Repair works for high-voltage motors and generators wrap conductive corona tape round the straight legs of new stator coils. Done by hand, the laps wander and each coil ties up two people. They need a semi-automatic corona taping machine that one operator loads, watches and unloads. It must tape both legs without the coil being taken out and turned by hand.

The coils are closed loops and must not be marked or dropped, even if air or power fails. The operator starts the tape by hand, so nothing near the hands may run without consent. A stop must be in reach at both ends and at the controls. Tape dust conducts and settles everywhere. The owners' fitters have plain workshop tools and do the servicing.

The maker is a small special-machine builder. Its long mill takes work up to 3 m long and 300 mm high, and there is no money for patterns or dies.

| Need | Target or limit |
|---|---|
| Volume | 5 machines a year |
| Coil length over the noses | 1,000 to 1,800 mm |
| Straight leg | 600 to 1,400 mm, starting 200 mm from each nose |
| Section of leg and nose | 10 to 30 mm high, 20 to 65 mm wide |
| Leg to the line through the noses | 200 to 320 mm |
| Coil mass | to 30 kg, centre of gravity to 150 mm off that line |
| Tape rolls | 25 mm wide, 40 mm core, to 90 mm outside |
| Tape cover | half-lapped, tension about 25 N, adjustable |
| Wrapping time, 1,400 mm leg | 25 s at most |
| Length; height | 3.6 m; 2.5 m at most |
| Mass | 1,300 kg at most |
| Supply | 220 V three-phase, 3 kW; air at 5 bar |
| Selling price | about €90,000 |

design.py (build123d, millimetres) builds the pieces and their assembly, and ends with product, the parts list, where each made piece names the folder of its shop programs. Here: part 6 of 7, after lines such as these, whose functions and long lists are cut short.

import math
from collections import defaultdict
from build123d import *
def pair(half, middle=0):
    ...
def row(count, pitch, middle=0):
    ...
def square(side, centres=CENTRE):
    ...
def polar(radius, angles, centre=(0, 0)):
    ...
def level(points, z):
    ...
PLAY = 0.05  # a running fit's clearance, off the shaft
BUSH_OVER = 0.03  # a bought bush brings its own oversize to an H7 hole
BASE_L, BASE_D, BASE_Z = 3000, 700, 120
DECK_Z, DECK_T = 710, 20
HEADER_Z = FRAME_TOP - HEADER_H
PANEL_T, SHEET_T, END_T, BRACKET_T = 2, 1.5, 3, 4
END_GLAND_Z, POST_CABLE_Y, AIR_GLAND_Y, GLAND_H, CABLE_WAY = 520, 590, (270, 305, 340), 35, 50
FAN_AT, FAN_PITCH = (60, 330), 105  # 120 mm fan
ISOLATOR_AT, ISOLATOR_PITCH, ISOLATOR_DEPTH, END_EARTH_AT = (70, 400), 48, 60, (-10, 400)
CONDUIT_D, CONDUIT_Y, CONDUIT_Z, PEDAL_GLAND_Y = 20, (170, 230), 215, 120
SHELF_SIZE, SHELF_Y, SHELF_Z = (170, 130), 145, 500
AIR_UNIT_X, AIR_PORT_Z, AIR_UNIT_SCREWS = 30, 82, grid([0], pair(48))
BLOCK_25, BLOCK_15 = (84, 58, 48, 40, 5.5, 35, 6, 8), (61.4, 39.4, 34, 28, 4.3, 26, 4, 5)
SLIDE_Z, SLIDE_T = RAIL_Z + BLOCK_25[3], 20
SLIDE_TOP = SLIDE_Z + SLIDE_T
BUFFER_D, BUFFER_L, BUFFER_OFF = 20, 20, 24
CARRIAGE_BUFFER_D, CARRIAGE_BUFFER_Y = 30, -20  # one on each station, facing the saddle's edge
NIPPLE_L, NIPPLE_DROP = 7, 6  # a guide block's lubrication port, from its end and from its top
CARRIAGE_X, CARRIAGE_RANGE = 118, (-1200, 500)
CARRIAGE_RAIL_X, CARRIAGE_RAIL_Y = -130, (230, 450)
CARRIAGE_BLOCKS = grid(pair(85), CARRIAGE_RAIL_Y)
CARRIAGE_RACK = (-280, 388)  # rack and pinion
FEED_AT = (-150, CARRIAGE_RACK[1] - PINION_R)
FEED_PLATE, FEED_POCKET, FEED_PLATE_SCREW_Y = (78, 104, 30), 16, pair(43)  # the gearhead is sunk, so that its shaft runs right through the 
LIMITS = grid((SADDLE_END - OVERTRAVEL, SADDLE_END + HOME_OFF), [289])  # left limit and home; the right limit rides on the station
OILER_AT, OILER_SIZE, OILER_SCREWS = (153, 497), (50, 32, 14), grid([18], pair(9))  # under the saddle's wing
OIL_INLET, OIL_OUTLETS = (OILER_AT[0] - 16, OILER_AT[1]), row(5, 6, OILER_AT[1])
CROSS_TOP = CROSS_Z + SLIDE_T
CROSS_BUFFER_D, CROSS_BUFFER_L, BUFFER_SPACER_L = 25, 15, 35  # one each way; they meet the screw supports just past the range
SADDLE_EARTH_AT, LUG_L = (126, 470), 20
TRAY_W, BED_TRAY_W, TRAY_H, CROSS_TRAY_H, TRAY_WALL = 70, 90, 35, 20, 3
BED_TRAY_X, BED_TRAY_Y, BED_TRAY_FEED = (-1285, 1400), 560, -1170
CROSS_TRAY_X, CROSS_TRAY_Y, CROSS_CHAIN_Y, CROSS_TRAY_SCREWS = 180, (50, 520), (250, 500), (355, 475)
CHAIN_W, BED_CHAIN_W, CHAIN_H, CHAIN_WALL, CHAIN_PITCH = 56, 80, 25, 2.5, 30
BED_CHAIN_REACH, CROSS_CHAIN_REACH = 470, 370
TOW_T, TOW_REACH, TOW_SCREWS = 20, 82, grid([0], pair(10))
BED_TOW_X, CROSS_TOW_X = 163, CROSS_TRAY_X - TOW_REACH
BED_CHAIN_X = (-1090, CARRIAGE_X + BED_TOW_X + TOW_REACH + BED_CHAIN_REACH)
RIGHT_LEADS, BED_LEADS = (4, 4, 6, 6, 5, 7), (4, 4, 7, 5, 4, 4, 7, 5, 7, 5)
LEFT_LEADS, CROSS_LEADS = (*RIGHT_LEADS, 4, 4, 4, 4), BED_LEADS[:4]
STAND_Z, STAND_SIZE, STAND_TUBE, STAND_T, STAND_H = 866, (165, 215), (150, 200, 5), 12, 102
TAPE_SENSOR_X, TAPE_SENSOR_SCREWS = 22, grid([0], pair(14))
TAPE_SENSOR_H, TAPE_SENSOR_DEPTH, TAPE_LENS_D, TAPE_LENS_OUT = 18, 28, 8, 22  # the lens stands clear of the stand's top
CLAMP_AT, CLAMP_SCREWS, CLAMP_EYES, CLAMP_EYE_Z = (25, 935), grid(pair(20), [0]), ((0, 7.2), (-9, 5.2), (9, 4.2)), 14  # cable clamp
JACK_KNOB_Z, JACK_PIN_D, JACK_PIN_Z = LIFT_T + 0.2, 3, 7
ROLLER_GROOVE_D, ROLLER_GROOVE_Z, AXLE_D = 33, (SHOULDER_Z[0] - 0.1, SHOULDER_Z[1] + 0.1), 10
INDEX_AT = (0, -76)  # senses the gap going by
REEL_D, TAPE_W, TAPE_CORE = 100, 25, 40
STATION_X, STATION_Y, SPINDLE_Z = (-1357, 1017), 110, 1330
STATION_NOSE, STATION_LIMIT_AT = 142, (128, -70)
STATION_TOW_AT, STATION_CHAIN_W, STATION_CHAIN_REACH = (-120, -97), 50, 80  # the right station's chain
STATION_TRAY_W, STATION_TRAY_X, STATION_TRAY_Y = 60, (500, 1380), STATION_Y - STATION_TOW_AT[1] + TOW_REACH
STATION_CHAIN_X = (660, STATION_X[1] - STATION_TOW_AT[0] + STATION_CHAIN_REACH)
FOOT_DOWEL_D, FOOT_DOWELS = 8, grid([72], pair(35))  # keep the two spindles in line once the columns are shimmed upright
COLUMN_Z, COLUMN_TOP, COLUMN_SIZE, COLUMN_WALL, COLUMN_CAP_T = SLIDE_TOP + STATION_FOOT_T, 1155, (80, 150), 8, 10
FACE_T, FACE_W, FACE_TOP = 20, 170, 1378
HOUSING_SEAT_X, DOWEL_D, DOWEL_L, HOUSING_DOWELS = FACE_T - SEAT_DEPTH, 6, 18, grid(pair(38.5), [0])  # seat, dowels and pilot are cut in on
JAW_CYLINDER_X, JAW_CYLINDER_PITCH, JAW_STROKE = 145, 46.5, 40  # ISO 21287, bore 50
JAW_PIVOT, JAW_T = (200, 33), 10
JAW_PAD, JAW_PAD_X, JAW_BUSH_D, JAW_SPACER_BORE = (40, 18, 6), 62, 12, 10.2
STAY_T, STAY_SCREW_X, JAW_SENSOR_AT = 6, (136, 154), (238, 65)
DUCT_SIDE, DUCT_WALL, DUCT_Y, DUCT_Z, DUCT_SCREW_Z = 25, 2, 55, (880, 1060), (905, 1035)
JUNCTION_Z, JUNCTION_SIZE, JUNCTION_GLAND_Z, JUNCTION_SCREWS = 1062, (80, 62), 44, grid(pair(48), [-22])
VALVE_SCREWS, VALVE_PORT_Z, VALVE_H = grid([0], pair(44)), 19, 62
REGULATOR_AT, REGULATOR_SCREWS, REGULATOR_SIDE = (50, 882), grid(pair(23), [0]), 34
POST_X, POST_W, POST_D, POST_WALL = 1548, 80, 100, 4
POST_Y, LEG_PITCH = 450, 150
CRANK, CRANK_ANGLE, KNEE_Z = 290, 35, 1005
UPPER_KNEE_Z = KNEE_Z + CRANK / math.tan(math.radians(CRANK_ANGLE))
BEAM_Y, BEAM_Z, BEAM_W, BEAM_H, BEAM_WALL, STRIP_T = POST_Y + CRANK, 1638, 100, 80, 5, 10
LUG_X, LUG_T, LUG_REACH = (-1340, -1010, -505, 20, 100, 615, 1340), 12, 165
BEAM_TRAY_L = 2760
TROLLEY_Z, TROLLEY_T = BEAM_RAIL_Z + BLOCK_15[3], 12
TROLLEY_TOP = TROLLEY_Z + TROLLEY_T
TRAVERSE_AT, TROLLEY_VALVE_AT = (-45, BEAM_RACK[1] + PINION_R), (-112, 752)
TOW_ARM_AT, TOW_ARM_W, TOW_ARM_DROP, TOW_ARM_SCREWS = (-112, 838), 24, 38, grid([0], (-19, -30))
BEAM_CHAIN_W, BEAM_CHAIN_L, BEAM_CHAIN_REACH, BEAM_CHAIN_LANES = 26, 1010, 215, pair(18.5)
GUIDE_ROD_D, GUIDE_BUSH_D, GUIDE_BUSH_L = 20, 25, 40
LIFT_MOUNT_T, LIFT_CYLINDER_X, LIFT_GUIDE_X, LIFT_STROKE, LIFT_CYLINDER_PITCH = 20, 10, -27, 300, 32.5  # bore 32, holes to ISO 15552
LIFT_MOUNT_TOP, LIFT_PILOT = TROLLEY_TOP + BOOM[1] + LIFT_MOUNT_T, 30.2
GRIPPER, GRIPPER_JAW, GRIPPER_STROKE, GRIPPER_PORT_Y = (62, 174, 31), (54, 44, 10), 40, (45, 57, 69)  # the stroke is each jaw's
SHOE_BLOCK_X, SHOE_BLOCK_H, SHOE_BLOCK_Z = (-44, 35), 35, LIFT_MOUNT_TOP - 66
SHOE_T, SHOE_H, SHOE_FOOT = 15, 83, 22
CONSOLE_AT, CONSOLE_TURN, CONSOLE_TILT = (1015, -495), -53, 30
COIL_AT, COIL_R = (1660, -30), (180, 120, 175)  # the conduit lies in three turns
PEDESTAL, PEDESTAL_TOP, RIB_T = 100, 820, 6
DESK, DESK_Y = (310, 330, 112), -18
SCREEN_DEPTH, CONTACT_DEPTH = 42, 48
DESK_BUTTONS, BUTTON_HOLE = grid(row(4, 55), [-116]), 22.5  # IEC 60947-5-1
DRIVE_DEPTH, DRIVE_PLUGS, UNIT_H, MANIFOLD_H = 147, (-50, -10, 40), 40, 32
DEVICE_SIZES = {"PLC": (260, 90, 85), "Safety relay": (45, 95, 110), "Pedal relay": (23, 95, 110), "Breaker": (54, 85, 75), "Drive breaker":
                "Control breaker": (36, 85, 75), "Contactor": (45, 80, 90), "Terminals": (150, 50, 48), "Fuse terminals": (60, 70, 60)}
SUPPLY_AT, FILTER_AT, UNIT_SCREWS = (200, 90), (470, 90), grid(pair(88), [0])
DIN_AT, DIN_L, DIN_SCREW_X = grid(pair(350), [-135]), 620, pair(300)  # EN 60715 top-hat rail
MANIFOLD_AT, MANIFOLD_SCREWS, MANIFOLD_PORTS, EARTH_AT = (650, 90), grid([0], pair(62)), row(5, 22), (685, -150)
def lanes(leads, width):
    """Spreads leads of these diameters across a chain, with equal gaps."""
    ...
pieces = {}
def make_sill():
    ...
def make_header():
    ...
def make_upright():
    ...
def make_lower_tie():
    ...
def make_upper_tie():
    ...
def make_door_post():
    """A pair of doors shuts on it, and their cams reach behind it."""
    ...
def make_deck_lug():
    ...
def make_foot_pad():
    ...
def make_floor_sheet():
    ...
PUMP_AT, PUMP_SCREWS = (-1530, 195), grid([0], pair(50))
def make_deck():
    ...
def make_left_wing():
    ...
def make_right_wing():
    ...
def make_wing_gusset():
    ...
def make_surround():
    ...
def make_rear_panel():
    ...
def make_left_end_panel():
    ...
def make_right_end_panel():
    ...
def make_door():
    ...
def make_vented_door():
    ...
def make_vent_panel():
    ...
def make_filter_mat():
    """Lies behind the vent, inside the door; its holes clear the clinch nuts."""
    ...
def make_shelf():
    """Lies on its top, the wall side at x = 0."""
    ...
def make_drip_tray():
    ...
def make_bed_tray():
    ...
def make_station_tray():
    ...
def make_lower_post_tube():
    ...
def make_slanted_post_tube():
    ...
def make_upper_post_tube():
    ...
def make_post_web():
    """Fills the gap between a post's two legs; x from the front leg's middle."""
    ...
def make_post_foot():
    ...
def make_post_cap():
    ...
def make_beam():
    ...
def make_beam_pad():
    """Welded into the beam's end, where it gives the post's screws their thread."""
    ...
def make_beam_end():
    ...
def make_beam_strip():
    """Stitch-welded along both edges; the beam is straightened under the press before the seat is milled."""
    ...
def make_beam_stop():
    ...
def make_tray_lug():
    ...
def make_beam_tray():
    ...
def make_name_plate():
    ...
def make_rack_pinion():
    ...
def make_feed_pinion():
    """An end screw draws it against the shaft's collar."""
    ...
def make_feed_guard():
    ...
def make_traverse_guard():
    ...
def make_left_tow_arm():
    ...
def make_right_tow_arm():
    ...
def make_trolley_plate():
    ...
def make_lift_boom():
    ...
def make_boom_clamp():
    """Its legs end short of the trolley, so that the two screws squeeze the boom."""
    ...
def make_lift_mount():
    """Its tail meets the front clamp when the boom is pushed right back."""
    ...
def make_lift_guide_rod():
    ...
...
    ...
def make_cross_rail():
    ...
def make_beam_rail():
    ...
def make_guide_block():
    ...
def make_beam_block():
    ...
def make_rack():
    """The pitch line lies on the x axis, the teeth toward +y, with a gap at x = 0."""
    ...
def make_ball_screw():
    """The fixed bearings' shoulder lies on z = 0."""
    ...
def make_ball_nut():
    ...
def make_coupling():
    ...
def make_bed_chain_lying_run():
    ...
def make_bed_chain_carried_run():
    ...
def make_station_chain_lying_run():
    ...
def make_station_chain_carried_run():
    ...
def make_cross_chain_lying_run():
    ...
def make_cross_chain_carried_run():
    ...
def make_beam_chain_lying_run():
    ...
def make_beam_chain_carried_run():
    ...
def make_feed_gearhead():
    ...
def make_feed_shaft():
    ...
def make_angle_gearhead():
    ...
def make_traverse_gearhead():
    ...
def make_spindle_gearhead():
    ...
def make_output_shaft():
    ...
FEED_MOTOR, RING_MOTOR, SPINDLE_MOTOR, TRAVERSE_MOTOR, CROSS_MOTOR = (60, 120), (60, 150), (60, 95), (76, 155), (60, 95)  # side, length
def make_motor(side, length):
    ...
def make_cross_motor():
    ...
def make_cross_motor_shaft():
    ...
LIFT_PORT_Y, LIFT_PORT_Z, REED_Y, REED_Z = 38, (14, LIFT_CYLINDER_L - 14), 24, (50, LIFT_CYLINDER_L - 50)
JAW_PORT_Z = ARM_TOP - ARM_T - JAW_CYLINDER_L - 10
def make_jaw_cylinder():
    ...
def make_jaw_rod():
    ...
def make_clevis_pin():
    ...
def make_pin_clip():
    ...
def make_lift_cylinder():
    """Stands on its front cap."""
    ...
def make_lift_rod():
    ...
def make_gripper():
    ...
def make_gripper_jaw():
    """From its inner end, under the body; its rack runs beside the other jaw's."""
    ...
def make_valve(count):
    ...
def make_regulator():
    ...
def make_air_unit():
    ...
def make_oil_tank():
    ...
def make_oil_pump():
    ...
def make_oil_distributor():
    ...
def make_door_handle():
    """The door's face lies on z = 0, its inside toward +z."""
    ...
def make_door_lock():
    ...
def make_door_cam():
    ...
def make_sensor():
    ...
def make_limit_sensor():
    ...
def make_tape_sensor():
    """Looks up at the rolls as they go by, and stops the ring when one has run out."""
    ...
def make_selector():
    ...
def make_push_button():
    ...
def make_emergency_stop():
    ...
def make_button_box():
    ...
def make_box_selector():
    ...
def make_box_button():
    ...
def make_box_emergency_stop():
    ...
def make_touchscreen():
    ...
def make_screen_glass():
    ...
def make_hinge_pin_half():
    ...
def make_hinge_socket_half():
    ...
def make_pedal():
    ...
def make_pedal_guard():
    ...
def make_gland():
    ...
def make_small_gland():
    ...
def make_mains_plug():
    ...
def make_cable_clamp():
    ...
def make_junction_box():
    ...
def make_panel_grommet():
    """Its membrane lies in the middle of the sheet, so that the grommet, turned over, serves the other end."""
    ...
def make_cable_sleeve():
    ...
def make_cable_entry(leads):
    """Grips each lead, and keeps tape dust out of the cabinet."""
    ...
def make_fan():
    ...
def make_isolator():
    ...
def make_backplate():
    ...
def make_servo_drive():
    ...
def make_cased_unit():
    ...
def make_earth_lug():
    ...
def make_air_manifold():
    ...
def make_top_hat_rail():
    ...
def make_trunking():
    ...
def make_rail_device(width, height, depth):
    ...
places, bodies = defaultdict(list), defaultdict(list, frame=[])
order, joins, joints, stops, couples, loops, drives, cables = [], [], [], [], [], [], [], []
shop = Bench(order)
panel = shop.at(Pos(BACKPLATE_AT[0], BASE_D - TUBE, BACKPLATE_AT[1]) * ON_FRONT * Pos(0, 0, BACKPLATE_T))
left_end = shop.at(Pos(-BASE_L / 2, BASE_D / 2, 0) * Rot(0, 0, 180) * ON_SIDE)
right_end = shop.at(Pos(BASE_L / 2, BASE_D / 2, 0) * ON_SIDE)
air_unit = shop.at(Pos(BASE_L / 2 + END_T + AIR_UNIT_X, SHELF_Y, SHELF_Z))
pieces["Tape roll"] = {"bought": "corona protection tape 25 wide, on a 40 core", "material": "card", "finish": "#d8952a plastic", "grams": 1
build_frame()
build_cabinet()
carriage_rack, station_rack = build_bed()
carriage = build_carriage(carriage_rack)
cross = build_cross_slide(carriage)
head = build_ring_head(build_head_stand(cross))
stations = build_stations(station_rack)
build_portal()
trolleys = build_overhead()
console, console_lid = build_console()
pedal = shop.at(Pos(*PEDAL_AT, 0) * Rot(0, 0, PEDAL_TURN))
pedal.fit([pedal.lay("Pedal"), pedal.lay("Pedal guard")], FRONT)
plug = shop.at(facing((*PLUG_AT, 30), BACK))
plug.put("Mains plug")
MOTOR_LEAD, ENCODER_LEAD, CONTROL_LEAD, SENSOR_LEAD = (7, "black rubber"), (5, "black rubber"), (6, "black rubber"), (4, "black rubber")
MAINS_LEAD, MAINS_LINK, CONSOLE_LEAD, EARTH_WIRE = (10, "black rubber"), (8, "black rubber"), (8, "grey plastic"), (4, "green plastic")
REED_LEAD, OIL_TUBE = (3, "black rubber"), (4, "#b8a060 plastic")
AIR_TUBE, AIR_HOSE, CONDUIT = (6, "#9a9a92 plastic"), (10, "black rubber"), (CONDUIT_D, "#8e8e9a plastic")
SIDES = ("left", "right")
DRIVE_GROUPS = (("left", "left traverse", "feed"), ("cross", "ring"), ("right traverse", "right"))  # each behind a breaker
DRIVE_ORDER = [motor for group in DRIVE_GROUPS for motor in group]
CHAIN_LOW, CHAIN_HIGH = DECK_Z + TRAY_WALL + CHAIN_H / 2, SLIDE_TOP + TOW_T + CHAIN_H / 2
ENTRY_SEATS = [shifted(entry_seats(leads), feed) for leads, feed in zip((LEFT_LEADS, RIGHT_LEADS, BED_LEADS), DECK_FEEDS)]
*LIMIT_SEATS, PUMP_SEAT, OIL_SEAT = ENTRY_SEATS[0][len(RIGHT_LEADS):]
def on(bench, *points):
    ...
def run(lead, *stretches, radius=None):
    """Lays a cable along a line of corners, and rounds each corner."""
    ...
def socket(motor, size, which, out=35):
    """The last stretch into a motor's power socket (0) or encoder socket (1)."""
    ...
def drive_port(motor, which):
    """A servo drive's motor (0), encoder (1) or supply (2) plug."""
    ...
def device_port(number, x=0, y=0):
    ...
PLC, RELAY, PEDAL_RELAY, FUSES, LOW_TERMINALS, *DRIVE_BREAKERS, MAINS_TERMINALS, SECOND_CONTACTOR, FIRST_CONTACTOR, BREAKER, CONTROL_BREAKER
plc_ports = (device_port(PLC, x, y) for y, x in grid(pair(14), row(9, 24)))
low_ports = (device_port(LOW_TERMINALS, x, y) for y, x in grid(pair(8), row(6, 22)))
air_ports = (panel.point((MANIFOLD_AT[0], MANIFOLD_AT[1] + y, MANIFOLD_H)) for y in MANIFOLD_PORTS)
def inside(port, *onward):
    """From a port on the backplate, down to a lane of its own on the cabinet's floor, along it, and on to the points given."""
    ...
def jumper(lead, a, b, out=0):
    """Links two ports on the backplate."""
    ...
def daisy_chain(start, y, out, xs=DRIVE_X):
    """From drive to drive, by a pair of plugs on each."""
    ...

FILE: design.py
def wire_backplate():
    filter_in, filter_out, supply_in, supply_out = [panel.point((at[0] + x, at[1], UNIT_H)) for at in (FILTER_AT, SUPPLY_AT) for x in (60, -60)]
    jumper(MAINS_LINK, device_port(BREAKER, 0, -15), filter_in, 20)
    jumper(MAINS_LINK, filter_out, device_port(FIRST_CONTACTOR, 0, 15))
    jumper(MAINS_LINK, device_port(FIRST_CONTACTOR, 0, -15), device_port(SECOND_CONTACTOR, 0, -15))
    jumper(MAINS_LINK, device_port(SECOND_CONTACTOR, 0, 15), device_port(MAINS_TERMINALS, 55, 8))
    for breaker, group, x in zip(DRIVE_BREAKERS, DRIVE_GROUPS, row(3, -20, -40)):
        jumper(MAINS_LINK, device_port(MAINS_TERMINALS, x, -8), device_port(breaker, 0, -15), 30 + x / 2)
        for k, motor in enumerate(group):
            jumper(MAINS_LINK, device_port(breaker, 14 * (k - 1), 15), drive_port(motor, 2), 9 * (len(DRIVE_ORDER) - 1 - DRIVE_ORDER.index(motor)))
    jumper(MAINS_LINK, panel.point((FILTER_AT[0] - 60, FILTER_AT[1] + 25, UNIT_H)), device_port(CONTROL_BREAKER, 0, -15), 30)
    jumper(CONTROL_LEAD, device_port(CONTROL_BREAKER, 0, 15), supply_in, 55)
    jumper(CONTROL_LEAD, supply_out, device_port(FUSES, 0, 12), 100)
    jumper(CONSOLE_LEAD, device_port(FUSES, 0, -12), next(low_ports))
    jumper(EARTH_WIRE, device_port(LOW_TERMINALS, 70, 0), device_port(MAINS_TERMINALS, -5, -8), 100)  # earths the 0 V
    jumper(CONSOLE_LEAD, next(low_ports), device_port(PLC, 120, -14), 30)
    jumper(CONTROL_LEAD, next(low_ports), device_port(RELAY, 0, -20))
    jumper(CONTROL_LEAD, device_port(RELAY, 0, 0), device_port(PLC, 120, 0))  # its signal
    jumper(CONTROL_LEAD, device_port(RELAY, 0, -10), device_port(PEDAL_RELAY, 0, -10))
    jumper(SENSOR_LEAD, device_port(PEDAL_RELAY, 0, 4), device_port(PLC, 120, 14), 25)  # its signal, and from undelayed contacts the supply of the valves' outputs
    for contactor, y in ((FIRST_CONTACTOR, 10), (SECOND_CONTACTOR, 20)):
        jumper(SENSOR_LEAD, device_port(RELAY, 12, y), device_port(contactor, -15, 0), 30 - y)
    daisy_chain(device_port(PLC, -120, 14), 64, 15)  # the bus
    daisy_chain(device_port(PEDAL_RELAY, 0, 24), 15, 5)  # safe torque off, and the brakes' 24 V, which the safety relay feeds


def into_lug(number):
    return on(shop.at(places["Earth lug"][number]), (0, LUG_L + 45, 15), (0, LUG_L + 20, 3), (0, LUG_L, 3))


def wire_earths():
    deck, backplate, end_panel = range(3)
    x, y, z = device_port(MAINS_TERMINALS, 65, -8)
    run(EARTH_WIRE, on(shop, (x, y, z), (x, y - 30, z), (x, y - 30, z + 66)), on(panel, (EARTH_AT[0], DIN_AT[1][1] + 58, 78)), into_lug(backplate))
    x, y, z = device_port(MAINS_TERMINALS, 35, -8)
    run(EARTH_WIRE, on(shop, (x, y, z), (x, 330, z), (x, 330, HEADER_Z + 50)), into_lug(deck))
    run(EARTH_WIRE, inside(device_port(MAINS_TERMINALS, 20, -8), right_end.point((END_EARTH_AT[0], END_EARTH_AT[1] - 120, -110))), into_lug(end_panel))


def wire_console():
    """The conduit holds a cable of sixteen cores and the screen's data lead; they reach the lid on its hinge side."""
    wall, nose, lying, y = BASE_L / 2 - 90, BASE_L / 2 + END_T + GLAND_H, CONDUIT_D / 2, CONDUIT_Y[0]
    coil = [(*polar(COIL_R[k // 6], [50 - 60 * k], COIL_AT)[0], lying + 2 * k) for k in range(16)]
    conduit = [*on(shop, (nose, y, CONDUIT_Z), (1610, y, CONDUIT_Z), (1615, 120, lying), *coil, (1500, 10, 45), (1408, -70, 24), (1290, -170, 20),
                   (1000, -272, lying), (805, -385, lying), (815, -552, lying)),
               *on(console, *[(*polar(26, [16 - CONSOLE_TURN])[0], z) for z in (lying, 85)], (0, 0, 300), (0, 0, PEDESTAL_TOP - 60))]
    run(CONDUIT, conduit, radius=160)
    side, under = DESK[0] / 2 - 22, -72
    fork = (side, -70, under)
    for lead, port, aside, end in ((CONSOLE_LEAD, next(low_ports), 100, [(side, -DESK_Y, under), fork]),
                                   (ENCODER_LEAD, next(plc_ports), 60, [(side, 45, under), (side, 95, under), (60, 95, under), (60, 95, -SCREEN_DEPTH)])):
        run(lead, inside(port, (wall - 250, y + aside, CONDUIT_Z), (wall - 100, y, CONDUIT_Z)), conduit, on(console_lid, (0, -2 * DESK_Y, under), *end), radius=160)
    for x, y, z in [(60, -45, -SCREEN_DEPTH), *level(DESK_BUTTONS, -CONTACT_DEPTH)]:
        run(SENSOR_LEAD, on(console_lid, fork, (side, -100, under), (x, y, under - 8), (x, y, z)))


def wire_supply():
    """What comes in through the right end: mains, pedal and air. The mains lead goes straight to the isolator."""
    wall, nose, lying = BASE_L / 2 - 90, BASE_L / 2 + END_T + GLAND_H, CONDUIT_D / 2
    pedal_y, mains_y = PEDAL_GLAND_Y, CONDUIT_Y[1]
    poles = [[right_end.point((ISOLATOR_AT[0] + x, ISOLATOR_AT[1], END_T - ISOLATOR_DEPTH - out)) for out in (70 + x, 0)] for x in pair(10)]
    sleeve = on(shop, (1960, 190, lying), (1820, 150, lying), (1640, 150, 32), (1615, mains_y, CONDUIT_Z), (nose, mains_y, CONDUIT_Z))
    run(CONDUIT, sleeve, radius=75)
    run(MAINS_LEAD, on(plug, (0, 0, 0), (0, 0, -130)), on(shop, (2010, 320, 5), (2065, 220, lying)), sleeve,
        on(shop, (poles[0][0][0], mains_y, CONDUIT_Z), *poles[0]), radius=75)
    run(MAINS_LEAD, inside(device_port(BREAKER, 14, 15), *poles[1]))
    run(EARTH_WIRE, inside(device_port(MAINS_TERMINALS, 5, -8), *[right_end.point((ISOLATOR_AT[0], ISOLATOR_AT[1] + 14, END_T - ISOLATOR_DEPTH - out)) for out in (100, 0)]))

    run(CONTROL_LEAD, inside(device_port(PEDAL_RELAY, 0, -22), (wall - 270, pedal_y + 80, CONDUIT_Z), (wall - 100, pedal_y, CONDUIT_Z), (nose + 25, pedal_y, CONDUIT_Z),
                             (nose + 10, 100, 3), (1480, -170, 3), (965, -190, 3), (880, 120, 3), (-100, 120, 3), (-100, 220, 3), (1330, 220, 3)), on(pedal, (0, 160, 24), (0, 78, 24)), radius=35)

    run(AIR_HOSE, on(air_unit, (0, -42, AIR_PORT_Z), (0, -95, AIR_PORT_Z), (0, -95, -45)), on(shop, (1632, SHELF_Y, 445), (1660, SHELF_Y, 130), (1600, 330, 5), (1580, 700, 5)), radius=60)
    ends = ((AIR_TUBE, next(air_ports), 0, 0), (SENSOR_LEAD, next(plc_ports), 12, 12), (SENSOR_LEAD, device_port(RELAY, -12, -22), 0, 33))  # air, pressure switch, dump valve
    for (lead, port, x, rise), y in zip(ends, AIR_GLAND_Y):
        z = AIR_PORT_Z + rise
        run(lead, inside(port, (wall, y, END_GLAND_Z), (nose + 25, y, END_GLAND_Z), (nose + 25, y - 20, SHELF_Z + z)), on(air_unit, (x, 75, z), (x, 42, z)))
    run(SENSOR_LEAD, inside(next(low_ports), *[left_end.point((*FAN_AT, z)) for z in (-50, END_T + 4)]))


def up_through(seat, top, under=HEADER_Z - 20):
    """Straight up through the membrane of a cable entry in the deck."""
    return [(*seat, z) for z in (under, DECK_Z - 10, top)]


def wire_deck():
    z = DECK_Z + 20
    (limit, y), (home, _) = LIMITS
    for seat, way in zip(LIMIT_SEATS, ([(limit - 100, y), (limit - 13, y)], [(limit - 100, y - 29), (home, y - 29), (home, y - 13)])):
        run(SENSOR_LEAD, inside(next(plc_ports), *up_through(seat, z), *level(way, z)))
    top = DECK_Z + 160
    run(SENSOR_LEAD, inside(next(plc_ports), *up_through(PUMP_SEAT, top), (PUMP_AT[0], PUMP_SEAT[1], top), (PUMP_AT[0], PUMP_AT[1] + 35, top)))


def wire_station(number):
    (station, spindle, box), side, back = stations[number], SIDES[number], 1 - 2 * number
    outer, valve_x, valve_z = -COLUMN_SIZE[0], -COLUMN_SIZE[0] / 2, COLUMN_TOP + COLUMN_CAP_T + VALVE_PORT_Z
    bottom, top = pair(JUNCTION_SIZE[0] / 2, JUNCTION_Z)
    ways = list(zip(ENTRY_SEATS[number], lanes(RIGHT_LEADS, STATION_CHAIN_W)))

    def rise(port):
        """From the backplate up through the deck, and on the right through the station's chain."""
        seat, lane = ways.pop()
        if side == "left":
            return inside(port, *up_through(seat, 830))
        turn, y = STATION_TOW_AT[0] - STATION_CHAIN_REACH - (CHAIN_HIGH - CHAIN_LOW) / 2, STATION_Y - STATION_TRAY_Y - lane
        return [*inside(port, *up_through(seat, CHAIN_LOW), (STATION_CHAIN_X[0] - 15, STATION_TRAY_Y + lane, CHAIN_LOW)),
                *on(station, (turn, y, CHAIN_LOW), (turn, y, CHAIN_HIGH), (outer + 10, y, CHAIN_HIGH), (outer + 10, y, 850))]

    for lead, port, y in zip((MOTOR_LEAD, ENCODER_LEAD, CONTROL_LEAD), (drive_port(side, 0), drive_port(side, 1), next(low_ports)), row(3, -20 * back)):
        run(lead, rise(port), on(station, (outer - 15, back * 90, 890), (outer - 15, y, bottom - 60), (outer - 15, y, bottom)))
    for which, lead in enumerate((MOTOR_LEAD, ENCODER_LEAD)):
        y = back * (22 - 12 * which)
        run(lead, on(station, (outer - 42, y, top), (outer - 42, y, top + 35), (outer - 12, y, 1185)), socket(side, SPINDLE_MOTOR, which, 25))
    x, y = outer - JUNCTION_GLAND_Z, -back * (JUNCTION_SIZE[0] / 2 + 12)
    run(CONTROL_LEAD, on(station, (x, y, JUNCTION_Z), (x, y - back * 32, JUNCTION_Z), (x + 30, y - back * 32, 835)), on(box, (0, -60, 28), (0, -15, 28)))
    air = rise(next(air_ports))
    if side == "right":
        x, y, clear = FACE_T + REGULATOR_SIDE / 2, REGULATOR_AT[0] - REGULATOR_SIDE / 2, FACE_T + DUCT_SIDE + 15
        inlet, outlet = [on(station, (x, y, z), (x, 5, z), (clear, -25, z), (clear, -140, z)) for z in pair(8, REGULATOR_AT[1])]
        run(AIR_TUBE, air[:-1], inlet[::-1])
        air = [*outlet, *on(station, (outer + 12, -140, REGULATOR_AT[1] + 8))]
        run(SENSOR_LEAD, on(station, (*STATION_LIMIT_AT, SLIDE_Z + 52), (*STATION_LIMIT_AT, 835), (90, -150, 835), (outer - 35, -150, 900), (outer - 35, 0, bottom - 60), (outer - 35, 0, bottom)))
    run(AIR_TUBE, air, on(station, (outer + 12, back * 84, 950), (outer - 8, back * 70, 1130), (outer - 8, -back * 20, 1150), (outer - 8, -back * 20, valve_z), (valve_x - 24, -back * 20, valve_z)))
    run(SENSOR_LEAD, rise(next(plc_ports)), on(station, (valve_x, back * 82, 950), (valve_x, back * 82, valve_z + 22), (valve_x, back * 36, valve_z + 22)))

    def up_the_duct(start, behind, low, x, y):
        """Ends in a loop that lets the spindle make half a turn each way."""
        x, y, lean = FACE_T + DUCT_SIDE / 2 + x, back * (DUCT_Y + y), 25 + 22 * number
        return on(station, (start, back * behind, low), (x, back * behind, low), (x, y, low), (x, y, DUCT_Z[1] + 25),
                  (x - lean, y + back * 190, DUCT_Z[1] + 15), (x - lean + 55, y + back * 190, DUCT_Z[1] + 55))

    for end in pair(1):
        behind, port, x = 104 - 4 * end, valve_x - 12 * end, JAW_CYLINDER_X + 14 * end
        run(AIR_TUBE, on(station, (port, back * 36, valve_z), (port, back * behind, valve_z)), up_the_duct(port, behind, DUCT_Z[0] - 30 + 4 * end, 5, 4 * end),
            on(spindle, (x - 30, back * 25, JAW_PORT_Z - 62 - 8 * end), (x, 0, JAW_PORT_Z - 20), (x, 0, JAW_PORT_Z)), radius=25)
    x, z = JAW_SENSOR_AT
    run(SENSOR_LEAD, rise(next(plc_ports)), up_the_duct(-10, 120, DUCT_Z[0] - 22, -3, 0), on(spindle, (100, 45, -150), (120, 58, 0), (x - 10, 85, z), (x, 75, z), (x, 59, z)))
    x = JAW_CYLINDER_X - 27
    run(REED_LEAD, on(station, (outer - 35, back * 25, bottom), (outer - 35, back * 25, bottom - 60)), up_the_duct(outer - 35, 114, DUCT_Z[0] - 16, -3, 6),
        on(spindle, (x - 15, back * 35, JAW_PORT_Z - 45), (x, back * 12, JAW_PORT_Z - 10), (x, back * 12, JAW_PORT_Z + 10)))


def wire_carriage():
    """Eight cables, an earth wire and an oil tube share the bed chain, and four cables go on through the cross chain."""
    low, high, bend = CHAIN_LOW, CHAIN_HIGH, (CHAIN_HIGH - CHAIN_LOW) / 2
    cross_low, cross_high = SLIDE_TOP + TRAY_WALL + CHAIN_H / 2, CROSS_TOP + TOW_T + CHAIN_H / 2
    turn_x, turn_y = BED_TOW_X + TOW_REACH + BED_CHAIN_REACH + bend, -CROSS_CHAIN_REACH - (cross_high - cross_low) / 2
    cross_lanes = iter(lanes(CROSS_LEADS, CHAIN_W))
    users = [("tape", 2), ("index", 2), ("ring", 0), ("ring", 1), ("oil", 3), ("earth", 4), ("feed", 0), ("feed", 1), ("cross", 0), ("cross", 1)]
    for (user, which), seat, lane in zip(users, ENTRY_SEATS[2], lanes(BED_LEADS, BED_CHAIN_W)):
        y = BED_TRAY_Y + lane
        if user == "oil":
            x, top, under = PUMP_AT[0] + 20, DECK_Z + 135, HEADER_Z + 50
            start = [(x, PUMP_AT[1] + 35, top), (x, OIL_SEAT[1], top), (*OIL_SEAT, top), (*OIL_SEAT, under)]
        else:
            port = device_port(MAINS_TERMINALS, 50, -8) if user == "earth" else next(plc_ports) if which == 2 else drive_port(user, which)
            front, under = 370 + lane, 580 - lane / 2
            start = [port, (port[0], front, port[2]), (port[0], front, under)]
        chain = [*on(shop, *start, *up_through(seat, low, under), (BED_CHAIN_X[0] - 15, y, low)), *on(carriage, (turn_x, y, low), (turn_x, y, high))]
        if user == "oil":
            rest = on(carriage, (OIL_INLET[0], y, high), (*OIL_INLET, high), (*OIL_INLET, SLIDE_Z))
        elif user == "earth":
            x, lug = SADDLE_EARTH_AT[0], SADDLE_EARTH_AT[1] + LUG_L
            rest = on(carriage, (x, y, high), (x, lug + 15, SLIDE_TOP + 3.7), (x, lug, SLIDE_TOP + 3.7))
        elif user == "cross":
            end = socket(user, CROSS_MOTOR, which, 130 + 8 * which)
            rest = [*on(carriage, (end[0][1].X - CARRIAGE_X, y, high)), *end]
        elif user == "feed":
            end = socket(user, FEED_MOTOR, which, 34 - 9 * which)
            x, behind, below = 148 + 8 * which, 660 - 10 * which, SLIDE_Z - 16
            rest = [*on(carriage, (x, y, high), (x, behind, high), (x, behind, below), (FEED_AT[0], behind, below), (end[0][1].X - CARRIAGE_X, behind - 30, high)), *end]
        else:
            lane = next(cross_lanes)
            x = CROSS_TRAY_X - lane
            rest = [*on(carriage, (x, y, high), (x, CROSS_CHAIN_Y[1] - 20, cross_low)), *on(cross, (x, turn_y, cross_low), (x, turn_y, cross_high))]
            if user == "tape":
                face = -STAND_TUBE[1] / 2 - 11
                rest += on(cross, *level([(x, 50), (125, 50), (125, face), (TAPE_SENSOR_X, face)], cross_high), (TAPE_SENSOR_X, face, STAND_Z + (STAND_H - TAPE_SENSOR_H) / 2))
            else:
                eye = (CLAMP_AT[0] + CLAMP_EYES[which][0], STAND_TUBE[1] / 2 + CLAMP_EYE_Z)
                rest += on(cross, (x, 132 - lane, cross_high), (eye[0], 132 - lane, cross_high), (*eye, CLAMP_AT[1] - 25), (*eye, CLAMP_AT[1] + 60), (62 - lane, 312 - lane, 1030))
                rest += on(head, (342 - lane, -255, -43 - lane))  # the bow leaves slack for lift and swivel
                rest += socket(user, RING_MOTOR, which, 60) if user == "ring" else on(head, (50, -140, -78), (*INDEX_AT, -78), (*INDEX_AT, -52.5))
        run((MOTOR_LEAD, ENCODER_LEAD, SENSOR_LEAD, OIL_TUBE, EARTH_WIRE)[which], chain, rest, radius=bend)


def pipe_oil():
    """Under the saddle, from the distributor to the carriage's four blocks and to the rack beside the pinion."""
    z, nipple, (front, rear) = SLIDE_Z - NIPPLE_DROP, CARRIAGE_BLOCKS[-1][0] - BLOCK_25[0] / 2 - NIPPLE_L, CARRIAGE_RAIL_Y
    drip = (FEED_AT[0] + FEED_PLATE[0] / 2, CARRIAGE_RACK[1], z - 2)
    for outlet, x, end in zip(OIL_OUTLETS, row(5, -8, 4), [(nipple, rear, z), (nipple, front, z), (-nipple, front, z), drip, (-nipple, rear, z)]):
        run(OIL_TUBE, on(carriage, (OILER_AT[0] - OILER_SIZE[0] / 2, outlet, z), (x, outlet, z), (x, end[1], z), end))


def wire_overhead(number):
    """Up the rear leg of a post, along the tray, and through a chain to the trolley."""
    (trolley, boom, shoe), name, sign = trolleys[number], f"{SIDES[number]} traverse", 2 * number - 1
    valve, leg_y = trolley.at(Pos(*TROLLEY_VALVE_AT, TROLLEY_TOP)), POST_Y + LEG_PITCH
    low, high = BEAM_Z + TRAY_WALL + CHAIN_H / 2, TROLLEY_Z - TOW_ARM_DROP + CHAIN_H / 2
    ports = [drive_port(name, 0), drive_port(name, 1), next(air_ports), next(plc_ports)]
    ends = [socket(name, TRAVERSE_MOTOR, 0, 35), socket(name, TRAVERSE_MOTOR, 1, 45), *[on(valve, (x, 115, z), (x, 36, z)) for x, z in ((12, VALVE_PORT_Z), (-12, 40))]]
    for lead, port, end, (u, v) in zip((MOTOR_LEAD, ENCODER_LEAD, AIR_TUBE, CONTROL_LEAD), ports, ends, square(8)):
        x, y, bend = sign * (POST_X + u), BEAM_Y + LUG_REACH + BEAM_CHAIN_LANES[number] + v, (high - low) / 2 - u
        turn, out = TOW_ARM_AT[0] - sign * (BEAM_CHAIN_REACH + bend), TOW_ARM_AT[0] + sign * (25 + u)
        run(lead, inside(port, (sign * (BASE_L / 2 - 60 + u), POST_CABLE_Y + v, END_GLAND_Z - u), (x, POST_CABLE_Y + v, END_GLAND_Z - u), (x, POST_CABLE_Y + v, KNEE_Z - 15),
                         (x, leg_y + CRANK + v, UPPER_KNEE_Z), (x, leg_y + CRANK + v, BEAM_Z + 45 + u), (sign * (BEAM_TRAY_L / 2 + 10), y, low + u)),
            on(trolley, (turn, y, low + u), (turn, y, high - u), (out, y, high - u), (out, y, end[0][1].Z - 15)), end, radius=bend)
    cylinder, (bottom, top), bow, loop = boom.at(Pos(LIFT_CYLINDER_X, 0, LIFT_MOUNT_TOP)), LIFT_PORT_Z, 5 - 25 * sign, 160

    def bight(x, z, k):
        """From the valve into a loop behind the cylinder, which is slack for the boom's setting and the lift's stroke."""
        return [*on(valve, (x, -36, z), (x, -75 - z, z)), *on(cylinder, (-22 - 4 * k, 150, 25), (-4 * k, 150, loop))]

    run(AIR_TUBE, bight(18, VALVE_PORT_Z, 0), on(cylinder, (bow, 110, loop), (bow, 110, 40), (bow, 70, 40), (bow, 70, top - 70), (0, 70, top), (0, LIFT_PORT_Y, top)))
    run(AIR_TUBE, bight(6, VALVE_PORT_Z, 1), on(cylinder, (0, 80, loop), (0, 80, bottom), (0, LIFT_PORT_Y, bottom)))
    run(REED_LEAD, bight(9, 40, 2), on(cylinder, (-8, 60, loop), (-8, 60, REED_Z[0]), (0, REED_Y, REED_Z[0])))
    run(REED_LEAD, bight(15, 40, 3), on(cylinder, (-12, 75, loop), (-12, 75, 60), (-12, 42, 60), (0, 42, REED_Z[1]), (0, REED_Y, REED_Z[1])))
    port, middle = -GRIPPER[0] / 2 - 9, -GRIPPER[2] / 2
    for k, (lead, x, z, y) in enumerate(zip((AIR_TUBE, AIR_TUBE, REED_LEAD), (-6, -18, -12), (VALVE_PORT_Z, VALVE_PORT_Z, 40), GRIPPER_PORT_Y), 6):
        run(lead, bight(x, z, k), on(shoe, (port - 20, y, LIFT_MOUNT_TOP + loop - SHOE_BLOCK_Z), (port - 20, y, middle), (port, y, middle)))


wire_backplate()
wire_carriage()
pipe_oil()
for end_number in range(len(SIDES)):
    wire_overhead(end_number)
    wire_station(end_number)
wire_deck()
wire_console()
wire_supply()
wire_earths()


def copies(name, shape):
    return [place * shape for place in places[name]]


if __name__ == "__main__":
    assembly = Compound(children=[
        *copies("Sill", make_sill()),  # Sill
        *copies("Lower tie", make_lower_tie()),  # Lower tie
        *copies("Foot pad", make_foot_pad()),  # Foot pad
        *copies("Upright", make_upright()),  # Upright
        *copies("Floor sheet", make_floor_sheet()),  # Floor sheet
        *copies("Header", make_header()),  # Header
        *copies("Upper tie", make_upper_tie()),  # Upper tie
        *copies("Door post", make_door_post()),  # Door post
        *copies("Deck lug", make_deck_lug()),  # Deck lug
        *copies("Deck", make_deck()),  # Deck
        *copies("Left wing", make_left_wing()),  # Left wing
        *copies("Wing gusset", make_wing_gusset()),  # Wing gusset
        *copies("Right wing", make_right_wing()),  # Right wing
        *copies("Cable sleeve", make_cable_sleeve()),  # Cable sleeve
        *copies("Left cable entry", make_cable_entry(LEFT_LEADS)),  # Left cable entry
        *copies("Right cable entry", make_cable_entry(RIGHT_LEADS)),  # Right cable entry
        *copies("Bed cable entry", make_cable_entry(BED_LEADS)),  # Bed cable entry
        *copies("Earth lock washer", make_ring(6.4, 11, 0.7)),  # Earth lock washer
        *copies("Earth lug", make_earth_lug()),  # Earth lug
        *copies("Foot nut", make_nut(20, 30, 18)),  # Foot nut
        *copies("Levelling foot", make_levelling_foot()),  # Levelling foot
        *copies("Backplate", make_backplate()),  # Backplate
        *copies("Earth stud", make_earth_stud()),  # Earth stud
        *copies("Earth nut", make_nut(6, 10, 5.2)),  # Earth nut
        *copies("Top hat rail", make_top_hat_rail()),  # Top hat rail
        *copies("PLC", make_rail_device(*DEVICE_SIZES["PLC"])),  # PLC
        *copies("Safety relay", make_rail_device(*DEVICE_SIZES["Safety relay"])),  # Safety relay
        *copies("Pedal relay", make_rail_device(*DEVICE_SIZES["Pedal relay"])),  # Pedal relay
        *copies("Fuse terminals", make_rail_device(*DEVICE_SIZES["Fuse terminals"])),  # Fuse terminals
        *copies("Drive breaker", make_rail_device(*DEVICE_SIZES["Drive breaker"])),  # Drive breaker
        *copies("Terminals", make_rail_device(*DEVICE_SIZES["Terminals"])),  # Terminals
        *copies("Contactor", make_rail_device(*DEVICE_SIZES["Contactor"])),  # Contactor
        *copies("Breaker", make_rail_device(*DEVICE_SIZES["Breaker"])),  # Breaker
        *copies("Control breaker", make_rail_device(*DEVICE_SIZES["Control breaker"])),  # Control breaker
        *copies("Trunking", make_trunking()),  # Trunking
        *copies("Servo drive", make_servo_drive()),  # Servo drive
        *copies("Power supply", make_cased_unit()),  # Power supply
        *copies("Mains filter", make_cased_unit()),  # Mains filter
        *copies("Air manifold", make_air_manifold()),  # Air manifold
        *copies("Surround", make_surround()),  # Surround
        *copies("Vented door", make_vented_door()),  # Vented door
        *copies("Door handle", make_door_handle()),  # Door handle
        *copies("Door lock", make_door_lock()),  # Door lock
        *copies("Door cam", make_door_cam()),  # Door cam
        *copies("Clinch nut M3", make_clinch_nut(3)),  # Clinch nut M3
        *copies("Vent panel", make_vent_panel()),  # Vent panel
        *copies("Filter mat", make_filter_mat()),  # Filter mat
        *copies("Pivot washer", make_ring(5.3, 12, 3.8)),  # Pivot washer
        *copies("Lower pivot", make_lower_pivot()),  # Lower pivot
        *copies("Upper pivot", make_upper_pivot()),  # Upper pivot
        *copies("Door", make_door()),  # Door
        *copies("Rear panel", make_rear_panel()),  # Rear panel
        *copies("Left end panel", make_left_end_panel()),  # Left end panel
        *copies("Clinch nut M4", make_clinch_nut(4)),  # Clinch nut M4
        *copies("Fan", make_fan()),  # Fan
        *copies("Isolator", make_isolator()),  # Isolator
        *copies("Panel grommet", make_panel_grommet()),  # Panel grommet
        *copies("Right end panel", make_right_end_panel()),  # Right end panel
        *copies("Clinch nut M6", make_clinch_nut(6)),  # Clinch nut M6
        *copies("Gland", make_gland()),  # Gland
        *copies("Gland nut", make_nut(32, 41, 6)),  # Gland nut
        *copies("Small gland", make_small_gland()),  # Small gland
        *copies("Small gland nut", make_nut(12, 18, 5)),  # Small gland nut
        *copies("Shelf", make_shelf()),  # Shelf
        *copies("Air unit", make_air_unit()),  # Air unit
        *copies("Drip tray", make_drip_tray()),  # Drip tray
        *copies("Oil tank", make_oil_tank()),  # Oil tank
        *copies("Oil pump", make_oil_pump()),  # Oil pump
        *copies("Bed rail", make_bed_rail()),  # Bed rail
        *copies("Guide block", make_guide_block()),  # Guide block
        *copies("Rack", make_rack()),  # Rack
        *copies("Buffer", make_buffer(BUFFER_D, 6)),  # Buffer
        *copies("Limit sensor", make_limit_sensor()),  # Limit sensor
        *copies("Bed tray", make_bed_tray()),  # Bed tray
        *copies("Bed chain lying run", make_bed_chain_lying_run()),  # Bed chain lying run
        *copies("Station tray", make_station_tray()),  # Station tray
        *copies("Station chain lying run", make_station_chain_lying_run()),  # Station chain lying run
        *copies("Saddle", make_saddle()),  # Saddle

        *copies("Oil distributor", make_oil_distributor()),  # Oil distributor
        *copies("Limit dog", make_limit_dog()),  # Limit dog
        *copies("Feed plate", make_feed_plate()),  # Feed plate
        *copies("Feed gearhead", make_feed_gearhead()),  # Feed gearhead
        *copies("Feed motor", make_motor(*FEED_MOTOR)),  # Feed motor
        *copies("Feed shaft", make_feed_shaft()),  # Feed shaft
        *copies("Feed pinion", make_feed_pinion()),  # Feed pinion
        *copies("Rack pinion", make_rack_pinion()),  # Rack pinion
        *copies("Set screw", make_set_screw()),  # Set screw
        *copies("Feed guard", make_feed_guard()),  # Feed guard
        *copies("Tow plate", make_tow_plate()),  # Tow plate
        *copies("Bed chain carried run", make_bed_chain_carried_run()),  # Bed chain carried run
        *copies("Cross tray", make_cross_tray()),  # Cross tray
        *copies("Cross chain lying run", make_cross_chain_lying_run()),  # Cross chain lying run
        *copies("Cross rail", make_cross_rail()),  # Cross rail
        *copies("Cross plate", make_cross_plate()),  # Cross plate
        *copies("Nut bracket", make_nut_bracket()),  # Nut bracket
        *copies("Buffer spacer", make_buffer_spacer()),  # Buffer spacer
        *copies("Cross buffer", make_buffer(CROSS_BUFFER_D, 6, CROSS_BUFFER_L)),  # Cross buffer
        *copies("Ball nut", make_ball_nut()),  # Ball nut
        *copies("Ball screw", make_ball_screw()),  # Ball screw
        *copies("Screw support", make_screw_support()),  # Screw support
        *copies("Bearing 6002 inner", make_ring(15, 20.4, 9)),  # Bearing 6002 inner
        *copies("Bearing 6002 outer", make_ring(20.6, 32, 9)),  # Bearing 6002 outer
        *copies("Screw lock nut", make_screw_lock_nut()),  # Screw lock nut
        *copies("Motor lantern", make_motor_lantern()),  # Motor lantern
        *copies("Coupling", make_coupling()),  # Coupling
        *copies("Cross motor", make_cross_motor()),  # Cross motor
        *copies("Cross motor shaft", make_cross_motor_shaft()),  # Cross motor shaft
        *copies("Cross chain carried run", make_cross_chain_carried_run()),  # Cross chain carried run
        *copies("Stand bottom", make_stand_bottom()),  # Stand bottom
        *copies("Stand wall", make_stand_wall()),  # Stand wall
        *copies("Stand top", make_stand_top()),  # Stand top
        *copies("Column sleeve", make_column_sleeve()),  # Column sleeve
        *copies("Grease nipple", make_grease_nipple()),  # Grease nipple
        *copies("Tape sensor", make_tape_sensor()),  # Tape sensor
        *copies("Cable clamp", make_cable_clamp()),  # Cable clamp
        *copies("Lift plate", make_lift_plate()),  # Lift plate
        *copies("Lift skirt", make_lift_skirt()),  # Lift skirt
        *copies("Head column", make_head_column()),  # Head column
        *copies("Jack screw", make_jack_screw()),  # Jack screw
        *copies("Dog screw", make_dog_screw()),  # Dog screw
        *copies("Dog screw nut", make_nut(12, 18, 6)),  # Dog screw nut
        *copies("Jack knob", make_jack_knob()),  # Jack knob
        *copies("Knob pin", make_dowel(14, JACK_PIN_D)),  # Knob pin
        *copies("Stop rod", make_stop_rod()),  # Stop rod
        *copies("Large washer M6", make_ring(6.4, 18, 1.6)),  # Large washer M6
        *copies("Stand pillar", make_stand_pillar()),  # Stand pillar
        *copies("Housing plate", make_housing_plate()),  # Housing plate
        *copies("Head knee", make_head_knee()),  # Head knee
        *copies("Head foot", make_head_foot()),  # Head foot
        *copies("Ring gearhead", make_angle_gearhead()),  # Ring gearhead
        *copies("Ring motor", make_motor(*RING_MOTOR)),  # Ring motor
        *copies("Ring shaft", make_output_shaft()),  # Ring shaft
        *copies("Drive gear", make_drive_gear()),  # Drive gear
        *copies("Large washer M5", make_ring(5.3, 20, 1.5)),  # Large washer M5
        *copies("Idler gear", make_idler_gear()),  # Idler gear
        *copies("Bearing 6000 inner", make_ring(10, 15.1, 8)),  # Bearing 6000 inner
        *copies("Bearing 6000 outer", make_ring(15.3, 26, 8)),  # Bearing 6000 outer
        *copies("Bearing spacer", make_ring(10.1, 14, 2)),  # Bearing spacer
        *copies("Axle pin", make_dowel(36)),  # Axle pin
        *copies("Ring gear", make_ring_gear()),  # Ring gear
        *copies("Guide roller", make_guide_roller()),  # Guide roller
        *copies("Housing rim", make_housing_rim()),  # Housing rim
        *copies("Swivel knob", make_swivel_knob()),  # Swivel knob
        *copies("Housing cover", make_housing_cover()),  # Housing cover
        *copies("Locking nut M10", make_locking_nut(10, 16, 8.4, 11.4)),  # Locking nut M10
        *copies("Work guide", make_work_guide()),  # Work guide
        *copies("Sensor", make_sensor()),  # Sensor
        *copies("Sensor nut", make_nut(12, 17, 4)),  # Sensor nut
        *copies("Reel plate", make_reel_plate()),  # Reel plate
        *copies("Reel pin", make_reel_pin()),  # Reel pin
        *copies("Reel hub", make_reel_hub()),  # Reel hub
        *copies("Tape roll", make_ring(TAPE_CORE, REEL_D - 6, TAPE_W)),  # Tape roll
        *copies("Keeper disc", make_keeper_disc()),  # Keeper disc
        *copies("Drag plunger", make_drag_plunger()),  # Drag plunger
        *copies("Tape idler", make_tape_idler()),  # Tape idler
        *copies("Idler screw", make_idler_screw()),  # Idler screw
        *copies("Tension stud", make_tension_stud()),  # Tension stud
        *copies("Friction washer", make_friction_washer()),  # Friction washer
        *copies("Tension wheel", make_tension_wheel()),  # Tension wheel
        *copies("Wheel tyre", make_wheel_tyre()),  # Wheel tyre
        *copies("Large washer M8", make_ring(8.4, 24, 2)),  # Large washer M8
        *copies("Tension spring", make_tension_spring()),  # Tension spring
        *copies("Washer M8", make_ring(8.4, 16, 1.6)),  # Washer M8
        *copies("Tension nut", make_locking_nut(8, 13, 6.8, 9.2)),  # Tension nut
        *copies("Lock washer M6", make_ring(6.5, 10.8, 1.8)),  # Lock washer M6
        *copies("Swivel washer", make_ring(8.4, 35, 3)),  # Swivel washer
        *copies("Lever washer", make_ring(8.4, 20, 2)),  # Lever washer
        *copies("Swivel lever", make_swivel_lever()),  # Swivel lever
        *copies("Station plinth", make_station_plinth()),  # Station plinth
        *copies("Station slide", make_station_slide()),  # Station slide
        *copies("Knob bush", make_knob_bush()),  # Knob bush
        *copies("Setting knob", make_setting_knob()),  # Setting knob
        *copies("Knob key", make_knob_key()),  # Knob key
        *copies("Station lever", make_station_lever()),  # Station lever
        *copies("Carriage buffer", make_buffer(CARRIAGE_BUFFER_D, 8)),  # Carriage buffer
        *copies("Station chain carried run", make_station_chain_carried_run()),  # Station chain carried run
        *copies("Foot dowel", make_dowel(30, FOOT_DOWEL_D)),  # Foot dowel
        *copies("Column foot", make_column_foot()),  # Column foot
        *copies("Column tube", make_column_tube()),  # Column tube
        *copies("Column cap", make_column_cap()),  # Column cap
        *copies("Column face", make_column_face()),  # Column face
        *copies("Column gusset", make_column_gusset()),  # Column gusset
        *copies("Valve", make_valve(1)),  # Valve
        *copies("Junction box", make_junction_box()),  # Junction box
        *copies("Hose duct", make_hose_duct()),  # Hose duct
        *copies("Left box bracket", make_left_box_bracket()),  # Left box bracket
        *copies("Box emergency stop", make_box_emergency_stop()),  # Box emergency stop
        *copies("Box button", make_box_button()),  # Box button
        *copies("Box selector", make_box_selector()),  # Box selector
        *copies("Button box", make_button_box()),  # Button box
        *copies("Spindle gearhead", make_spindle_gearhead()),  # Spindle gearhead
        *copies("Spindle motor", make_motor(*SPINDLE_MOTOR)),  # Spindle motor
        *copies("Spindle drive shaft", make_output_shaft()),  # Spindle drive shaft
        *copies("Dowel", make_dowel(DOWEL_L, DOWEL_D)),  # Dowel
        *copies("Spindle housing", make_spindle_housing()),  # Spindle housing
        *copies("Bearing 7207 inner", make_ring(35, 48, 17)),  # Bearing 7207 inner
        *copies("Bearing 7207 outer", make_ring(48.1, 72, 17)),  # Bearing 7207 outer
        *copies("Spindle", make_spindle()),  # Spindle
        *copies("Spindle lock nut", make_spindle_lock_nut()),  # Spindle lock nut
        *copies("Bearing cover", make_bearing_cover()),  # Bearing cover
        *copies("Clamp arm", make_clamp_arm()),  # Clamp arm
        *copies("Jaw pad", make_jaw_pad()),  # Jaw pad
        *copies("Jaw cylinder", make_jaw_cylinder()),  # Jaw cylinder
        *copies("Jaw rod", make_jaw_rod()),  # Jaw rod
        *copies("Rod stud", make_set_screw(10, 30)),  # Rod stud
        *copies("Clevis", make_clevis()),  # Clevis
        *copies("Pivot post", make_pivot_post()),  # Pivot post
        *copies("Jaw cheek", make_jaw_cheek()),  # Jaw cheek
        *copies("Cheek pad", make_cheek_pad()),  # Cheek pad
        *copies("Jaw lever", make_jaw_lever()),  # Jaw lever
        *copies("Jaw shoe", make_jaw_shoe()),  # Jaw shoe
        *copies("Wave washer", make_ring(6.4, 12, 0.5)),  # Wave washer
        *copies("Jaw bush", make_ring(AXLE_D + PLAY, JAW_BUSH_D + BUSH_OVER, JAW_T)),  # Jaw bush
        *copies("Jaw spacer", make_jaw_spacer()),  # Jaw spacer
        *copies("Jaw pin", make_dowel(55)),  # Jaw pin
        *copies("Clevis pin", make_clevis_pin()),  # Clevis pin
        *copies("Pin clip", make_pin_clip()),  # Pin clip
        *copies("Sensor stay", make_sensor_stay()),  # Sensor stay
        *copies("Right box bracket", make_right_box_bracket()),  # Right box bracket
        *copies("Regulator", make_regulator()),  # Regulator
        *copies("Post foot", make_post_foot()),  # Post foot
        *copies("Lower post tube", make_lower_post_tube()),  # Lower post tube
        *copies("Slanted post tube", make_slanted_post_tube()),  # Slanted post tube
        *copies("Upper post tube", make_upper_post_tube()),  # Upper post tube
        *copies("Post web", make_post_web()),  # Post web
        *copies("Post cap", make_post_cap()),  # Post cap
        *copies("Beam", make_beam()),  # Beam
        *copies("Beam strip", make_beam_strip()),  # Beam strip
        *copies("Beam pad", make_beam_pad()),  # Beam pad
        *copies("Beam end", make_beam_end()),  # Beam end
        *copies("Tray lug", make_tray_lug()),  # Tray lug
        *copies("Beam tray", make_beam_tray()),  # Beam tray
        *copies("Beam chain lying run", make_beam_chain_lying_run()),  # Beam chain lying run
        *copies("Name plate", make_name_plate()),  # Name plate
        *copies("Beam rail", make_beam_rail()),  # Beam rail
        *copies("Beam block", make_beam_block()),  # Beam block
        *copies("Trolley plate", make_trolley_plate()),  # Trolley plate
        *copies("Traverse gearhead", make_traverse_gearhead()),  # Traverse gearhead
        *copies("Traverse motor", make_motor(*TRAVERSE_MOTOR)),  # Traverse motor
        *copies("Traverse shaft", make_output_shaft()),  # Traverse shaft
        *copies("Traverse guard", make_traverse_guard()),  # Traverse guard
        *copies("Left tow arm", make_left_tow_arm()),  # Left tow arm
        *copies("Beam chain carried run", make_beam_chain_carried_run()),  # Beam chain carried run
        *copies("Twin valve", make_valve(2)),  # Twin valve
        *copies("Lift mount", make_lift_mount()),  # Lift mount
        *copies("Guide bush", make_ring(GUIDE_ROD_D + PLAY, GUIDE_BUSH_D + BUSH_OVER, GUIDE_BUSH_L)),  # Guide bush
        *copies("Lift cylinder", make_lift_cylinder()),  # Lift cylinder
        *copies("Lift rod", make_lift_rod()),  # Lift rod
        *copies("Rod nut", make_nut(10, 16, 5)),  # Rod nut
        *copies("Shoe block", make_shoe_block()),  # Shoe block
        *copies("Lift guide rod", make_lift_guide_rod()),  # Lift guide rod
        *copies("Gripper", make_gripper()),  # Gripper
        *copies("Gripper jaw", make_gripper_jaw()),  # Gripper jaw
        *copies("Support shoe", make_support_shoe()),  # Support shoe
        *copies("Shoe plate", make_shoe_plate()),  # Shoe plate
        *copies("Lift boom", make_lift_boom()),  # Lift boom
        *copies("Boom clamp", make_boom_clamp()),  # Boom clamp
        *copies("Right tow arm", make_right_tow_arm()),  # Right tow arm
        *copies("Beam stop", make_beam_stop()),  # Beam stop
        *copies("Console disc", make_console_disc()),  # Console disc
        *copies("Console post", make_console_post()),  # Console post
        *copies("Console rib", make_console_rib()),  # Console rib
        *copies("Console box", make_console_box()),  # Console box
        *copies("Thin nut M10", make_nut(10, 16, 5)),  # Thin nut M10
        *copies("Console foot", make_console_foot()),  # Console foot
        *copies("Console lid", make_console_lid()),  # Console lid
        *copies("Hinge pin half", make_hinge_pin_half()),  # Hinge pin half
        *copies("Hinge socket half", make_hinge_socket_half()),  # Hinge socket half
        *copies("Touchscreen", make_touchscreen()),  # Touchscreen
        *copies("Screen glass", make_screen_glass()),  # Screen glass
        *copies("Selector", make_selector()),  # Selector
        *copies("Push button", make_push_button()),  # Push button
        *copies("Emergency stop", make_emergency_stop()),  # Emergency stop
        *copies("Button nut", make_nut(22, 27, 6)),  # Button nut
        *copies("Pedal", make_pedal()),  # Pedal
        *copies("Pedal guard", make_pedal_guard()),  # Pedal guard
        *copies("Mains plug", make_mains_plug()),  # Mains plug
        *copies("Button screw M3x8", make_button_screw(3, 8)),  # Button screw M3x8
        *copies("Button screw M4x8", make_button_screw(4, 8)),  # Button screw M4x8
        *copies("Button screw M4x10", make_button_screw(4, 10)),  # Button screw M4x10
        *copies("Button screw M4x12", make_button_screw(4, 12)),  # Button screw M4x12
        *copies("Button screw M5x10", make_button_screw(5, 10)),  # Button screw M5x10
        *copies("Button screw M5x12", make_button_screw(5, 12)),  # Button screw M5x12
        *copies("Button screw M5x16", make_button_screw(5, 16)),  # Button screw M5x16
        *copies("Button screw M6x12", make_button_screw(6, 12)),  # Button screw M6x12
        *copies("Cap screw M3x5", make_cap_screw(3, 5)),  # Cap screw M3x5
        *copies("Cap screw M4x12", make_cap_screw(4, 12)),  # Cap screw M4x12
        *copies("Cap screw M4x16", make_cap_screw(4, 16)),  # Cap screw M4x16
        *copies("Cap screw M4x25", make_cap_screw(4, 25)),  # Cap screw M4x25
        *copies("Cap screw M4x30", make_cap_screw(4, 30)),  # Cap screw M4x30
        *copies("Cap screw M5x12", make_cap_screw(5, 12)),  # Cap screw M5x12
        *copies("Cap screw M5x16", make_cap_screw(5, 16)),  # Cap screw M5x16
        *copies("Cap screw M5x20", make_cap_screw(5, 20)),  # Cap screw M5x20
        *copies("Cap screw M5x25", make_cap_screw(5, 25)),  # Cap screw M5x25
        *copies("Cap screw M5x35", make_cap_screw(5, 35)),  # Cap screw M5x35
        *copies("Cap screw M5x80", make_cap_screw(5, 80)),  # Cap screw M5x80
        *copies("Cap screw M6x10", make_cap_screw(6, 10)),  # Cap screw M6x10
        *copies("Cap screw M6x12", make_cap_screw(6, 12)),  # Cap screw M6x12
        *copies("Cap screw M6x16", make_cap_screw(6, 16)),  # Cap screw M6x16
        *copies("Cap screw M6x20", make_cap_screw(6, 20)),  # Cap screw M6x20
        *copies("Cap screw M6x25", make_cap_screw(6, 25)),  # Cap screw M6x25
        *copies("Cap screw M6x30", make_cap_screw(6, 30)),  # Cap screw M6x30
        *copies("Cap screw M6x35", make_cap_screw(6, 35)),  # Cap screw M6x35
        *copies("Cap screw M6x50", make_cap_screw(6, 50)),  # Cap screw M6x50
        *copies("Cap screw M6x60", make_cap_screw(6, 60)),  # Cap screw M6x60
        *copies("Cap screw M8x16", make_cap_screw(8, 16)),  # Cap screw M8x16
        *copies("Cap screw M8x25", make_cap_screw(8, 25)),  # Cap screw M8x25
        *copies("Cap screw M8x30", make_cap_screw(8, 30)),  # Cap screw M8x30
        *copies("Cap screw M8x35", make_cap_screw(8, 35)),  # Cap screw M8x35
        *copies("Cap screw M8x65", make_cap_screw(8, 65)),  # Cap screw M8x65
        *copies("Cap screw M8x70", make_cap_screw(8, 70)),  # Cap screw M8x70
        *copies("Cap screw M8x80", make_cap_screw(8, 80)),  # Cap screw M8x80
        *copies("Cap screw M8x90", make_cap_screw(8, 90)),  # Cap screw M8x90
        *copies("Cap screw M10x50", make_cap_screw(10, 50)),  # Cap screw M10x50
        *copies("Cap screw M12x35", make_cap_screw(12, 35)),  # Cap screw M12x35
        *copies("Flange screw M4x6", make_flange_screw(4, 6)),  # Flange screw M4x6
        *copies("Flange screw M4x8", make_flange_screw(4, 8)),  # Flange screw M4x8
        *copies("Flange screw M4x30", make_flange_screw(4, 30)),  # Flange screw M4x30
    ])

    product = {
        "name": "Semi-automatic corona taping machine",
        "yearly": 5,
        "pieces": pieces,
        "bodies": dict(bodies),
        "joins": joins,
        "joints": joints,
        "stops": stops,
        "loops": loops,
        "couples": couples,
        "drives": drives,
        # Each clamp bears half of a 30 kg coil, whose centre of gravity lies 150 off the spindles' axis; each gripper carries half of one leg
        "tools": [*[{"on": f"Clamp arm-{k}", "at": spindle.point((JAW_PIVOT[0] + JAW_PAD_X, y, 0)), "payload_kg": 15}
                    for k, ((_, spindle, _), y) in enumerate(zip(stations, (150, -150)), 1)],
                  *[{"on": f"Gripper-{k}", "at": shoe.point((0, 0, -GRIPPER[2] - SHOE_H)), "payload_kg": 7.5} for k, (_, _, shoe) in enumerate(trolleys, 1)]],
